We build vacuum chambers for induction heating, and each chamber has a coil fed by a 450 kHz generator outside. We need a water-cooled power feedthrough that takes the coil's current and cooling water through the chamber wall.

1. **Port:** it welds into our stainless port, bored 38.2 mm for a standard 38.1 mm weld end. The wall is 18 mm thick. We weld from the vacuum side without filler.
2. **Coil:** it takes current and water through two sockets for 6.35 mm tube, at least 95 mm inside the port's vacuum face.
3. **Air side:** our clamps and soldered hose tails also fit 6.35 mm tube and need 35 mm of clear straight length on each lead. Nothing may reach more than 120 mm behind the vacuum face.
4. **Power:** 9 kW at 40 A rms, and 7 kV peak between leads or from either lead to earth. On the air side our site rule is 1 mm of open air and 2 mm of insulator surface per kV.
5. **Water:** 2 l/min with at most 0.1 bar lost in the feedthrough. Each unit is tested at 30 bar.
6. **Water in the chamber** costs us a month. Make it as unlikely as you can.
7. **Vacuum:** 1e-9 mbar, with a helium leak of 1e-9 mbar·l/s at most. It must survive 300 bakes at 400 °C, drained.
8. **Handling:** 200 N along a lead when a hose is pushed on, and 100 N sideways from a hand on the insulated part. Coil and hoses have their own supports.
9. **Volume and cost:** 500 a year, at 350 euros each or less.
10. **Maker:** a vacuum-equipment firm with milling, turning, sheet metal, presses, welding, tube bending and vacuum furnaces. It buys in castings, forgings, technical ceramics, glass, mouldings, plating and wire parts.

## Design

## What the brief fixes

The port fixes a 38.1 mm outside, and coil and clamps fix 6.35 mm leads. At 7 kV the site rule asks for 7 mm of open air and 14 mm of insulator surface. I rate the unit at 8 kV and 10 kW, as headroom for a detuned coil, and at 35 bar, 450 °C and 1e-10 mbar, but check it at the brief's figures.

A 400 °C bake excludes polymers. It also strains every joint between steel, ceramic and conductor, because steel and copper expand about 17 ppm/K and alumina about 7. That strain, not the pressure, shapes most of the pieces.

## Getting two live, wet leads through one 38 mm port

| Choice | Option | At the brief's limits | Result |
|---|---|---|---|
| Current and water | Rods plus separate water lines | Four insulated passages with 15 mm seats fill a 36.2 mm circle with no steel between them; the weld end is 38.1 | Lost |
| | Coaxial pair | Splitting it for the coil's two sockets puts a water joint in the vacuum | Lost |
| | Two plain tubes | No joint of ours between water and vacuum | **Chosen** |
| Ceramic to steel | Brazed straight into the floor | On cooling, the steel shrinks 5.6 × 800 K × 10 ppm/K = 0.045 mm a side more than the ceramic | Lost |
| | Through a thin sleeve | The sleeve flexes instead | **Chosen** |
| Live caps | Level, 20 mm pitch | 7.0 mm of air, nothing left for tolerance | Lost |
| | Level, 21 mm pitch | 8.0 mm of air, but only 1.05 mm of steel outside the seats | Lost |
| | Staggered by 20 mm | 10.3 mm of air at 20 mm pitch | **Chosen** |

At 450 kHz the current keeps to a skin of 66/√450,000 = 0.1 mm, so a tube conducts as well as a rod.

## A cup that keeps weld heat off the brazes

The adapter is a stainless cup, 21.6 mm long, so its back stands clear of the 18 mm wall. The rim is a lip 0.8 mm thick and 2 mm long, which fuses with little heat. The nearest brazed seat is 17.2 mm behind it.

The floor is 4 mm thick: 2 mm for each 15 mm seat and 2 mm under its ledge. At 20 mm pitch this leaves 5 mm of steel between the seats and 1.55 mm outside them. The floor lies 2.4 mm inside the back rim.

## Letting steel and ceramic move apart

Each sleeve is a funnel in nickel-iron-cobalt sealing alloy, which expands nearly like alumina. Its foot is brazed into the seat and its neck round the ceramic. Between them hangs a free cone 4 mm long and 0.35 mm thick. Bending in such a wall dies out in π√(6.2 × 0.35)/1.285 = 3.6 mm, so the two ends hardly disturb each other.

The hand load is worst at the far end of the long lead's cap, 52.5 mm from the neck. There 100 N gives 5,250 N·mm, or 144 MPa over the neck's 36.4 mm³ section modulus. The alloy yields at about 345 MPa.

## Insulation, in air and in vacuum

The insulators are alumina tubes with 20 and 40 mm bare between sleeve and cap. Inside the sleeve's funnel the air gap is narrow. If I count only surface where that gap exceeds 1 mm, the short one still has 15.5 mm.

The bore is 7.6 mm, leaving 0.625 mm a side round the tube. The tube can grow freely, and the space under the cap vents to the vacuum. The nose runs 1 mm past the rim and screens the tube from floor and cup.

## Live caps that yield

A cap joins each ceramic to its copper tube. It is a stepped shell of 0.4 mm strip, thin enough to give as the copper moves. Its straight skirt and straight neck each give 3.2 mm of braze.

The current has to cross the cap's surface, and bare alloy is magnetic and lossy: I estimate 25 W at 40 A. With 20 µm of copper, at 0.85 mΩ per square over about 0.7 square, the loss is 1 W. A nickel flash covers the copper. The model names only the nickel so far; the copper isn't in it yet.

## Tube wall

Drawn tube with a 0.8 mm wall leaves a 4.75 mm bore. At 2 l/min the water runs at 1.9 m/s and loses 0.0325 × 216/4.75 × 0.0177 = 0.026 bar a tube, or 0.05 bar over both. A 1.2 mm wall would lose about 0.13 bar and miss the target. At 30 bar the hoop stress is 3 × 4.75/1.6 = 8.9 MPa, while copper left soft by the furnace yields at about 35.

## Materials and processes

| Piece | Count | Material | Process | What it asks of the shape |
|---|---|---|---|---|
| Weld adapter | 1 | Stainless steel 304L | Turned from bar; seats drilled and bored | Rounded inside corners |
| Base sleeve | 2 | Kovar | Turned in one chucking, inside first | Foot and neck run true |
| Insulators | 1 long, 1 short | Alumina | Extruded, fired, diamond-ground; seal bands metallised | Even wall, chamfered ends |
| End cap | 2 | Kovar | Laser-cut disc, drawn, pierced and trimmed | Rounded bends, 1.2 mm along the inner surface |
| Conductor tube | 2 | Oxygen-free copper | Sawn from drawn stock, faced, deburred | Stock section, square ends |

We buy the ceramics, the tube stock, the plating and eight silver-copper filler rings.

## One furnace run

The cost aim decides this. Brazing the ceramics first with a hotter filler would let us test them early, but it needs a second furnace load. I braze all eight joints at once, at about 820 °C. The same aim makes sleeves, caps and tubes common to both leads.

The gaps are set for that heat. The steel seat grows away from the foot by about 0.05 mm a side, so the foot starts at only 0.015. The copper closes on its cap by 0.02, so that gap starts at 0.06. Round the ceramic it is 0.04.

1. Stand the adapter rim down in the fixture.
2. Seat the sleeves on their ledges, with a filler ring round each foot.
3. Lay a ring in each funnel and lower in the insulators; fixture sockets set their height.
4. Lay a ring on each upper shoulder and add the caps.
5. Slide in the tubes to their stops and add the last rings.
6. Soak, braze and cool slowly.
7. Test for leaks, voltage and water pressure.

## Check against the brief

| Target | Verdict |
|---|---|
| 38.2 mm port, 18 mm wall | Met: 38.0 to 38.1 mm, 21.6 mm long |
| 95 mm reach into vacuum | Met: 108 mm |
| 120 mm limit behind the face | Met: 108 mm |
| 6.35 mm ends, 35 mm clear in air | Met: 42 and 62 mm |
| 7 mm open air | Met: 10.3 mm between leads, 11.8 mm from short cap to back rim; clamps side by side may be 13 mm across at most, so the buyer has to confirm theirs |
| 14 mm surface, in air | Open: 15.5 mm, leaving out the funnel where its gap is under 1 mm; 13.5 mm, a miss, if none of the funnel counts. The buyer must say which holds, or the short insulator must grow by at least 0.5 mm; 3 mm would cover the 8 kV rating too |
| 7 kV peak | To be tested, in air and vacuum |
| 9 kW at 40 A | To be tested; the steel floor and the Kovar sleeves have no cooling, so their induced heat has to be worked out first; the sleeves may need copper too |
| 0.1 bar at 2 l/min | Met by calculation: 0.05 bar |
| 30 bar test | Met by calculation: 8.9 MPa of about 35 |
| Water kept out of the chamber | Met: each tube is unbroken; the coil's own joints remain |
| 1e-9 mbar and leak rate | To be tested; no pocket is trapped |
| 300 bakes at 400 °C | To be tested |
| 200 N along a lead | Met in the tube (14 MPa of about 35), sleeve (16 of 345) and brazes (3.1 and 1.8); cap shoulders to be tested |
| 100 N sideways | Met in the sleeve (144 MPa of 345) and the ceramic (48 of about 300); the braze between them (5,250/(99 × 3.2) = 17) and the cap shoulders to be tested |
| 350 euros | Not costed; served by common pieces, stock tube and one furnace run; quotes and furnace time for 500 a year are still to be added up |

**Weak spots:**
- The vacuum gap round the tube takes most of the voltage. At the copper the field is 7/(3.175 × (ln(3.8/3.175) + ln(5.6/3.8)/9.5)) = 10 kV/mm with the tube centred, and more if it leans. The worst lean has to be worked out before release.
- At the 8 kV rating the 15.5 mm of surface is 0.5 mm short of the site rule. The short insulator's extra 3 mm would cure this.
- The sleeve's steel end yields a little in a full bake. I expect about a thousand bakes, but without a sum: the strain per bake has to be calculated, then the life proved by cycling.
- The soft tubes bear only about 4 N sideways at the vacuum ends and 10 to 14 N in air, so the supports are essential.
- Compression nuts side by side would leave only 3.5 mm of air. Anyone using them must cut one tube shorter.

design.py (build123d, millimetres) builds the pieces and their assembly, and ends with product, the parts list, where each made piece names the folder of its shop programs. Its other words: bodies: what moves as one, the first standing still; joins: how the copies of a body hold; order: each copy with the way it comes from, and how far; stands: false if it is held, hung or bolted down; mounted: what a wall, door or bench holds; part_of: the larger machine; yearly: how many are made in a year; spec: the ratings, loads, sizes and flows of such a product.

FILE: design.py
"""Weldable water-cooled RF power feedthrough with two tubes: 8 kV, 10 kW at 450 kHz."""
from build123d import *


# Braze gaps a side, cold: each comes to 0.03 to 0.06 when the silver-copper filler melts
SEAL_GAP = 0.04  # round the ceramic; opens by 0.01
FOOT_GAP = 0.015  # in the steel, which grows away by 0.05
TUBE_GAP = 0.06  # round the copper, which closes it by 0.02
METALLISING = 0.02  # with its nickel, on the seal bands of the ceramic
PITCH = 20  # between the tubes
ROLL = 65

# Conductor tube: both ends are 1/4 inch weld ends; for compression nuts the user shortens one, to stagger them
TUBE_D = 6.35
TUBE_WALL = 0.8
TUBE_L = 216
TUBE_EDGE = 0.15
TUBE_OUT = 108  # beyond the rim, in vacuum

# Weld adapter: a 1.5 inch weld end, fused to the chamber's port at its thin lip
ADAPTER_D = 38.1
WELD_TOL = 0.1  # under size only, so that it enters the port
ADAPTER_L = 21.6
LIP_BORE = 36.5
LIP_L = 2
CUP_BORE = 35
CUP_DEPTH = 15.2
CUP_R = 0.8
EDGE = 0.2
FLOOR = 4
BACK_Z = CUP_DEPTH + FLOOR
RECESS_D = 36.5  # in the back: keeps the earthed floor away from the live caps
RECESS_R = 0.5
PASS_D = 14.2  # leaves the sleeve's cone free
SEAT_D = 15  # H7
SEAT_L = 2
SEAT_Z = BACK_Z - SEAT_L
SEATS = [(0, -PITCH / 2), (0, PITCH / 2)]

# Insulators: two lengths, which keep the live caps apart
BODY_D = 11.8
SEAL_D = 11.2  # the nose, and the bands under sleeve and cap
CERAMIC_BORE = 7.6  # lets the tube grow freely, and vents the cap to the vacuum
NOSE_OUT = 1  # beyond the rim
BARE_SHORT = 20  # in air, from seal to cap
BARE_LONG = 40
WAIST_L = 7  # slim until it is clear of the sleeve's mouth
TAPER_L = 2  # up to the body without a notch
BAND_L = 4.9  # its end stops the cap
CERAMIC_EDGE = 0.2
SEAL_R = SEAL_D / 2 + METALLISING + SEAL_GAP

# Base sleeve: a thin funnel that hangs through the floor; its free cone takes up the growth of the steel
SLEEVE_WALL = 0.35
SEAL_L = 3.2  # brazed round the ceramic
CONE_L = 4
CONE_R = 6.8  # outside, at the foot
ROOT_R = 0.2
FOOT_L = SEAT_L + 0.5  # stands proud, inside its filler ring
FOOT_EDGE = 0.1
FOOT_R = SEAT_D / 2 - FOOT_GAP
FOOT_Z = SEAL_L + CONE_L
SLEEVE_L = FOOT_Z + FOOT_L
SLEEVE_INSIDE = [(SEAL_R, 0), (SEAL_R, SEAL_L), (CONE_R - SLEEVE_WALL, FOOT_Z + SLEEVE_WALL),
                 (FOOT_R - SLEEVE_WALL, FOOT_Z + SLEEVE_WALL + FOOT_R - CONE_R), (FOOT_R - SLEEVE_WALL, SLEEVE_L)]
SLEEVE_OUTSIDE = [(SEAL_R + SLEEVE_WALL, 0), (SEAL_R + SLEEVE_WALL, SEAL_L), (CONE_R, FOOT_Z),
                  (FOOT_R - FOOT_EDGE, FOOT_Z), (FOOT_R, FOOT_Z + FOOT_EDGE), (FOOT_R, SLEEVE_L)]

# End cap: drawn thin, so that it yields between ceramic and copper; both bores are sized on the punch
STRIP = 0.4
DRAW_R = 1.2
CAP_L = 12.5  # leaves 3.2 of straight neck on the tube; its end lies under the filler
FLARE_D = 13
STEP_Z = 7.4  # both shoulders slope at 45 degrees
STEP_R = 4.6
NECK_R = TUBE_D / 2 + TUBE_GAP
CAP_INSIDE = [(SEAL_R + 2 * DRAW_R, 0), (SEAL_R, 0),
              (SEAL_R, BAND_L), (STEP_R, BAND_L + SEAL_R - STEP_R),
              (STEP_R, STEP_Z), (NECK_R, STEP_Z + STEP_R - NECK_R), (NECK_R, CAP_L)]

SEAL_Z = SEAT_Z - CONE_L  # from the rim to where the bare ceramic begins in air
NOSE_L = NOSE_OUT + SEAL_Z
STANDING = (Align.CENTER, Align.CENTER, Align.MIN)


def make_weld_adapter():
    """A cup with its rim on z = 0, a recessed back, and two stepped seats in its floor."""
    with BuildPart() as adapter:
        Cylinder(ADAPTER_D / 2, ADAPTER_L, align=STANDING)
        chamfer(adapter.edges().filter_by(GeomType.CIRCLE), EDGE)
        Cylinder(CUP_BORE / 2, CUP_DEPTH, align=STANDING, mode=Mode.SUBTRACT)
        fillet(adapter.edges(Select.LAST).sort_by(Axis.Z)[-1], CUP_R)
        Cylinder(LIP_BORE / 2, LIP_L, align=STANDING, mode=Mode.SUBTRACT)
        with Locations((0, 0, BACK_Z)):
            Cylinder(RECESS_D / 2, ADAPTER_L - BACK_Z, align=STANDING, mode=Mode.SUBTRACT)
        corner, mouth = adapter.edges(Select.LAST).filter_by(GeomType.CIRCLE).sort_by(Axis.Z)
        fillet(corner, RECESS_R)
        chamfer(mouth, EDGE)
        with Locations((0, 0, BACK_Z)), Locations(*SEATS):
            CounterBoreHole(PASS_D / 2, SEAT_D / 2, SEAT_L)
        chamfer(adapter.edges(Select.LAST).group_by(Axis.Z)[-1], EDGE)
    return adapter.part


def drawn_shell(inside):
    """A round shell of strip over the given inside line."""
    with BuildPart() as shell:
        with BuildSketch(Plane.XZ):
            with BuildLine():
                FilletPolyline(*inside, radius=DRAW_R)
                offset(amount=STRIP, side=Side.RIGHT)
            make_face()
        revolve(axis=Axis.Z)
    return shell.part


def make_base_sleeve():
    """Its neck, on z = 0, is brazed to the ceramic from a ring laid in the cone; its foot to seat and ledge."""
    with BuildPart() as sleeve:
        with BuildSketch(Plane.XZ) as wall:
            Polygon(*SLEEVE_OUTSIDE, *reversed(SLEEVE_INSIDE), align=None)
            fillet(wall.vertices().sort_by_distance((CONE_R, FOOT_Z))[0], ROOT_R)
        revolve(axis=Axis.Z)
    return sleeve.part


def make_end_cap():
    """Its skirt, with a flared mouth at z = 0, is brazed round the ceramic, and its neck to the tube."""
    with BuildPart() as cap:
        add(drawn_shell(CAP_INSIDE))
        Cylinder(FLARE_D / 2, CAP_L, align=STANDING, mode=Mode.INTERSECT)
    return cap.part


def insulator(bare_l):
    """An alumina tube; the band for the sleeve ends at z = 0."""
    with BuildPart() as ceramic:
        with BuildSketch(Plane.XY.offset(-NOSE_L)):
            Circle(SEAL_D / 2)
        extrude(amount=NOSE_L + bare_l + BAND_L)
        chamfer(ceramic.edges().filter_by(GeomType.CIRCLE), CERAMIC_EDGE)
        with BuildSketch(Plane.XZ):
            Polygon((0, WAIST_L), (SEAL_D / 2, WAIST_L), (BODY_D / 2, WAIST_L + TAPER_L), (BODY_D / 2, bare_l),
                    (0, bare_l), align=None)
        revolve(axis=Axis.Z)
        Hole(CERAMIC_BORE / 2)
    return ceramic.part


def make_long_insulator():
    return insulator(BARE_LONG)


def make_short_insulator():
    return insulator(BARE_SHORT)


def make_conductor_tube():
    """One unbroken length, so that no joint lies between water and vacuum."""
    with BuildPart() as tube:
        with BuildSketch():
            Circle(TUBE_D / 2)
            Circle(TUBE_D / 2 - TUBE_WALL, mode=Mode.SUBTRACT)
        extrude(amount=TUBE_L)
        chamfer(tube.edges().filter_by(GeomType.CIRCLE), TUBE_EDGE)
    return tube.part


# The rim is at x = 0, with the vacuum toward -x and the air toward +x
RIM = Pos(0, 0, ADAPTER_D / 2) * Rot(X=ROLL) * Rot(Y=90)
LOW, HIGH = LEADS = [RIM * Pos(*seat) for seat in SEATS]
AIR, VACUUM = [1, 0, 0], [-1, 0, 0]

if __name__ == "__main__":
    sleeve, cap, tube = make_base_sleeve(), make_end_cap(), make_conductor_tube()
    assembly = Compound(children=[
        RIM * make_weld_adapter(),  # Weld adapter-1
        *[lead * Pos(Z=SEAT_Z - FOOT_Z) * sleeve for lead in LEADS],  # Base sleeve
        LOW * Pos(Z=SEAL_Z) * make_long_insulator(),  # Long insulator-1
        HIGH * Pos(Z=SEAL_Z) * make_short_insulator(),  # Short insulator-1
        LOW * Pos(Z=SEAL_Z + BARE_LONG) * cap,  # End cap-1
        HIGH * Pos(Z=SEAL_Z + BARE_SHORT) * cap,  # End cap-2
        *[lead * Pos(Z=-TUBE_OUT) * tube for lead in LEADS],  # Conductor tube
    ])

ADAPTER = "Weld adapter-1"
SLEEVES = ["Base sleeve-1", "Base sleeve-2"]
INSULATORS = ["Long insulator-1", "Short insulator-1"]
CAPS = ["End cap-1", "End cap-2"]
TUBES = ["Conductor tube-1", "Conductor tube-2"]
VACUUM_ENDS = [list((lead * Pos(Z=-TUBE_OUT)).position) for lead in LEADS]
AIR_ENDS = [list((lead * Pos(Z=TUBE_L - TUBE_OUT)).position) for lead in LEADS]
WATER_BAR = 35
WATER = {"of": "water", "bar": WATER_BAR, "bore": 4.7}

product = {
    "name": "Water-cooled RF power feedthrough",
    "yearly": 500,
    "part_of": "vacuum chamber",
    "stands": False,
    "mounted": [ADAPTER],  # welded into the port; leads and coil need supports, as brazing leaves the tubes soft
    "pieces": {
        "Weld adapter": {"folder": "weld_adapter", "material": "stainless steel 304L", "finish": "stainless steel"},
        "Base sleeve": {"folder": "base_sleeve", "material": "nickel alloy Kovar", "finish": "nickel"},
        "Long insulator": {"folder": "long_insulator", "material": "ceramic Al2O3", "finish": "white ceramic"},
        "Short insulator": {"folder": "short_insulator", "material": "ceramic Al2O3", "finish": "white ceramic"},
        "End cap": {"folder": "end_cap", "material": "nickel alloy Kovar", "finish": "nickel"},
        "Conductor tube": {"folder": "conductor_tube", "material": "copper OFHC", "finish": "copper"},
    },
    "bodies": {"feedthrough": [ADAPTER]},
    # All eight seals are brazed rim down in one run of the vacuum furnace, whose soak relieves sleeves and caps
    # before the filler melts; the filler rings are not drawn
    "joins": [[a, b, "braze"] for a, b in [*zip(SLEEVES, [ADAPTER] * 2), *zip(INSULATORS, SLEEVES),
                                           *zip(CAPS, INSULATORS), *zip(TUBES, CAPS)]],
    "order": [
        {"put": [ADAPTER]},
        {"put": SLEEVES, "from": AIR, "travel": 15},
        {"put": INSULATORS, "from": AIR, "travel": 35},  # the noses stand in sockets of the brazing fixture
        {"put": CAPS, "from": AIR, "travel": 35},
        {"put": TUBES, "from": AIR, "travel": 180},  # down to the stops of the brazing fixture
    ],
    "spec": {
        "size": [TUBE_L, ADAPTER_D, ADAPTER_D],
        "grams": 128,
        "mates": [[ADAPTER, f"weld end {ADAPTER_D}", list(RIM.position), VACUUM],
                  *[[name, f"weld end {TUBE_D}", end, VACUUM] for name, end in zip(TUBES, VACUUM_ENDS)],
                  *[[name, f"tube {TUBE_D}", end, AIR] for name, end in zip(TUBES, AIR_ENDS)]],
        "vacuum": [ADAPTER, *SLEEVES, *INSULATORS, *CAPS, *TUBES],
        "mbar": 1e-10,
        "bake_c": 450,  # drained
        "range_c": [-100, 300],
        "volts": 8000,  # peak, on either tube
        "watts": 10000,  # passed on to the load, not spent here
        "wetted": TUBES,
        "meets": ["water"],
        "bar": WATER_BAR,  # in the tubes only
        # One circuit, which the user's coil closes between the vacuum ends
        "flows": [{**WATER, "in": AIR_ENDS[0], "out": VACUUM_ENDS[0]},
                  {**WATER, "in": VACUUM_ENDS[1], "out": AIR_ENDS[1]}],
        "loads": [*[{"in": name, "bar": WATER_BAR} for name in TUBES],
                  {"on": TUBES[0], "newtons": 200, "way": VACUUM, "at": AIR_ENDS[0]},  # a hose is pushed on
                  {"on": CAPS[0], "newtons": 100, "way": [0, 0, -1]}],  # a hand leans on the long insulator
    },
}
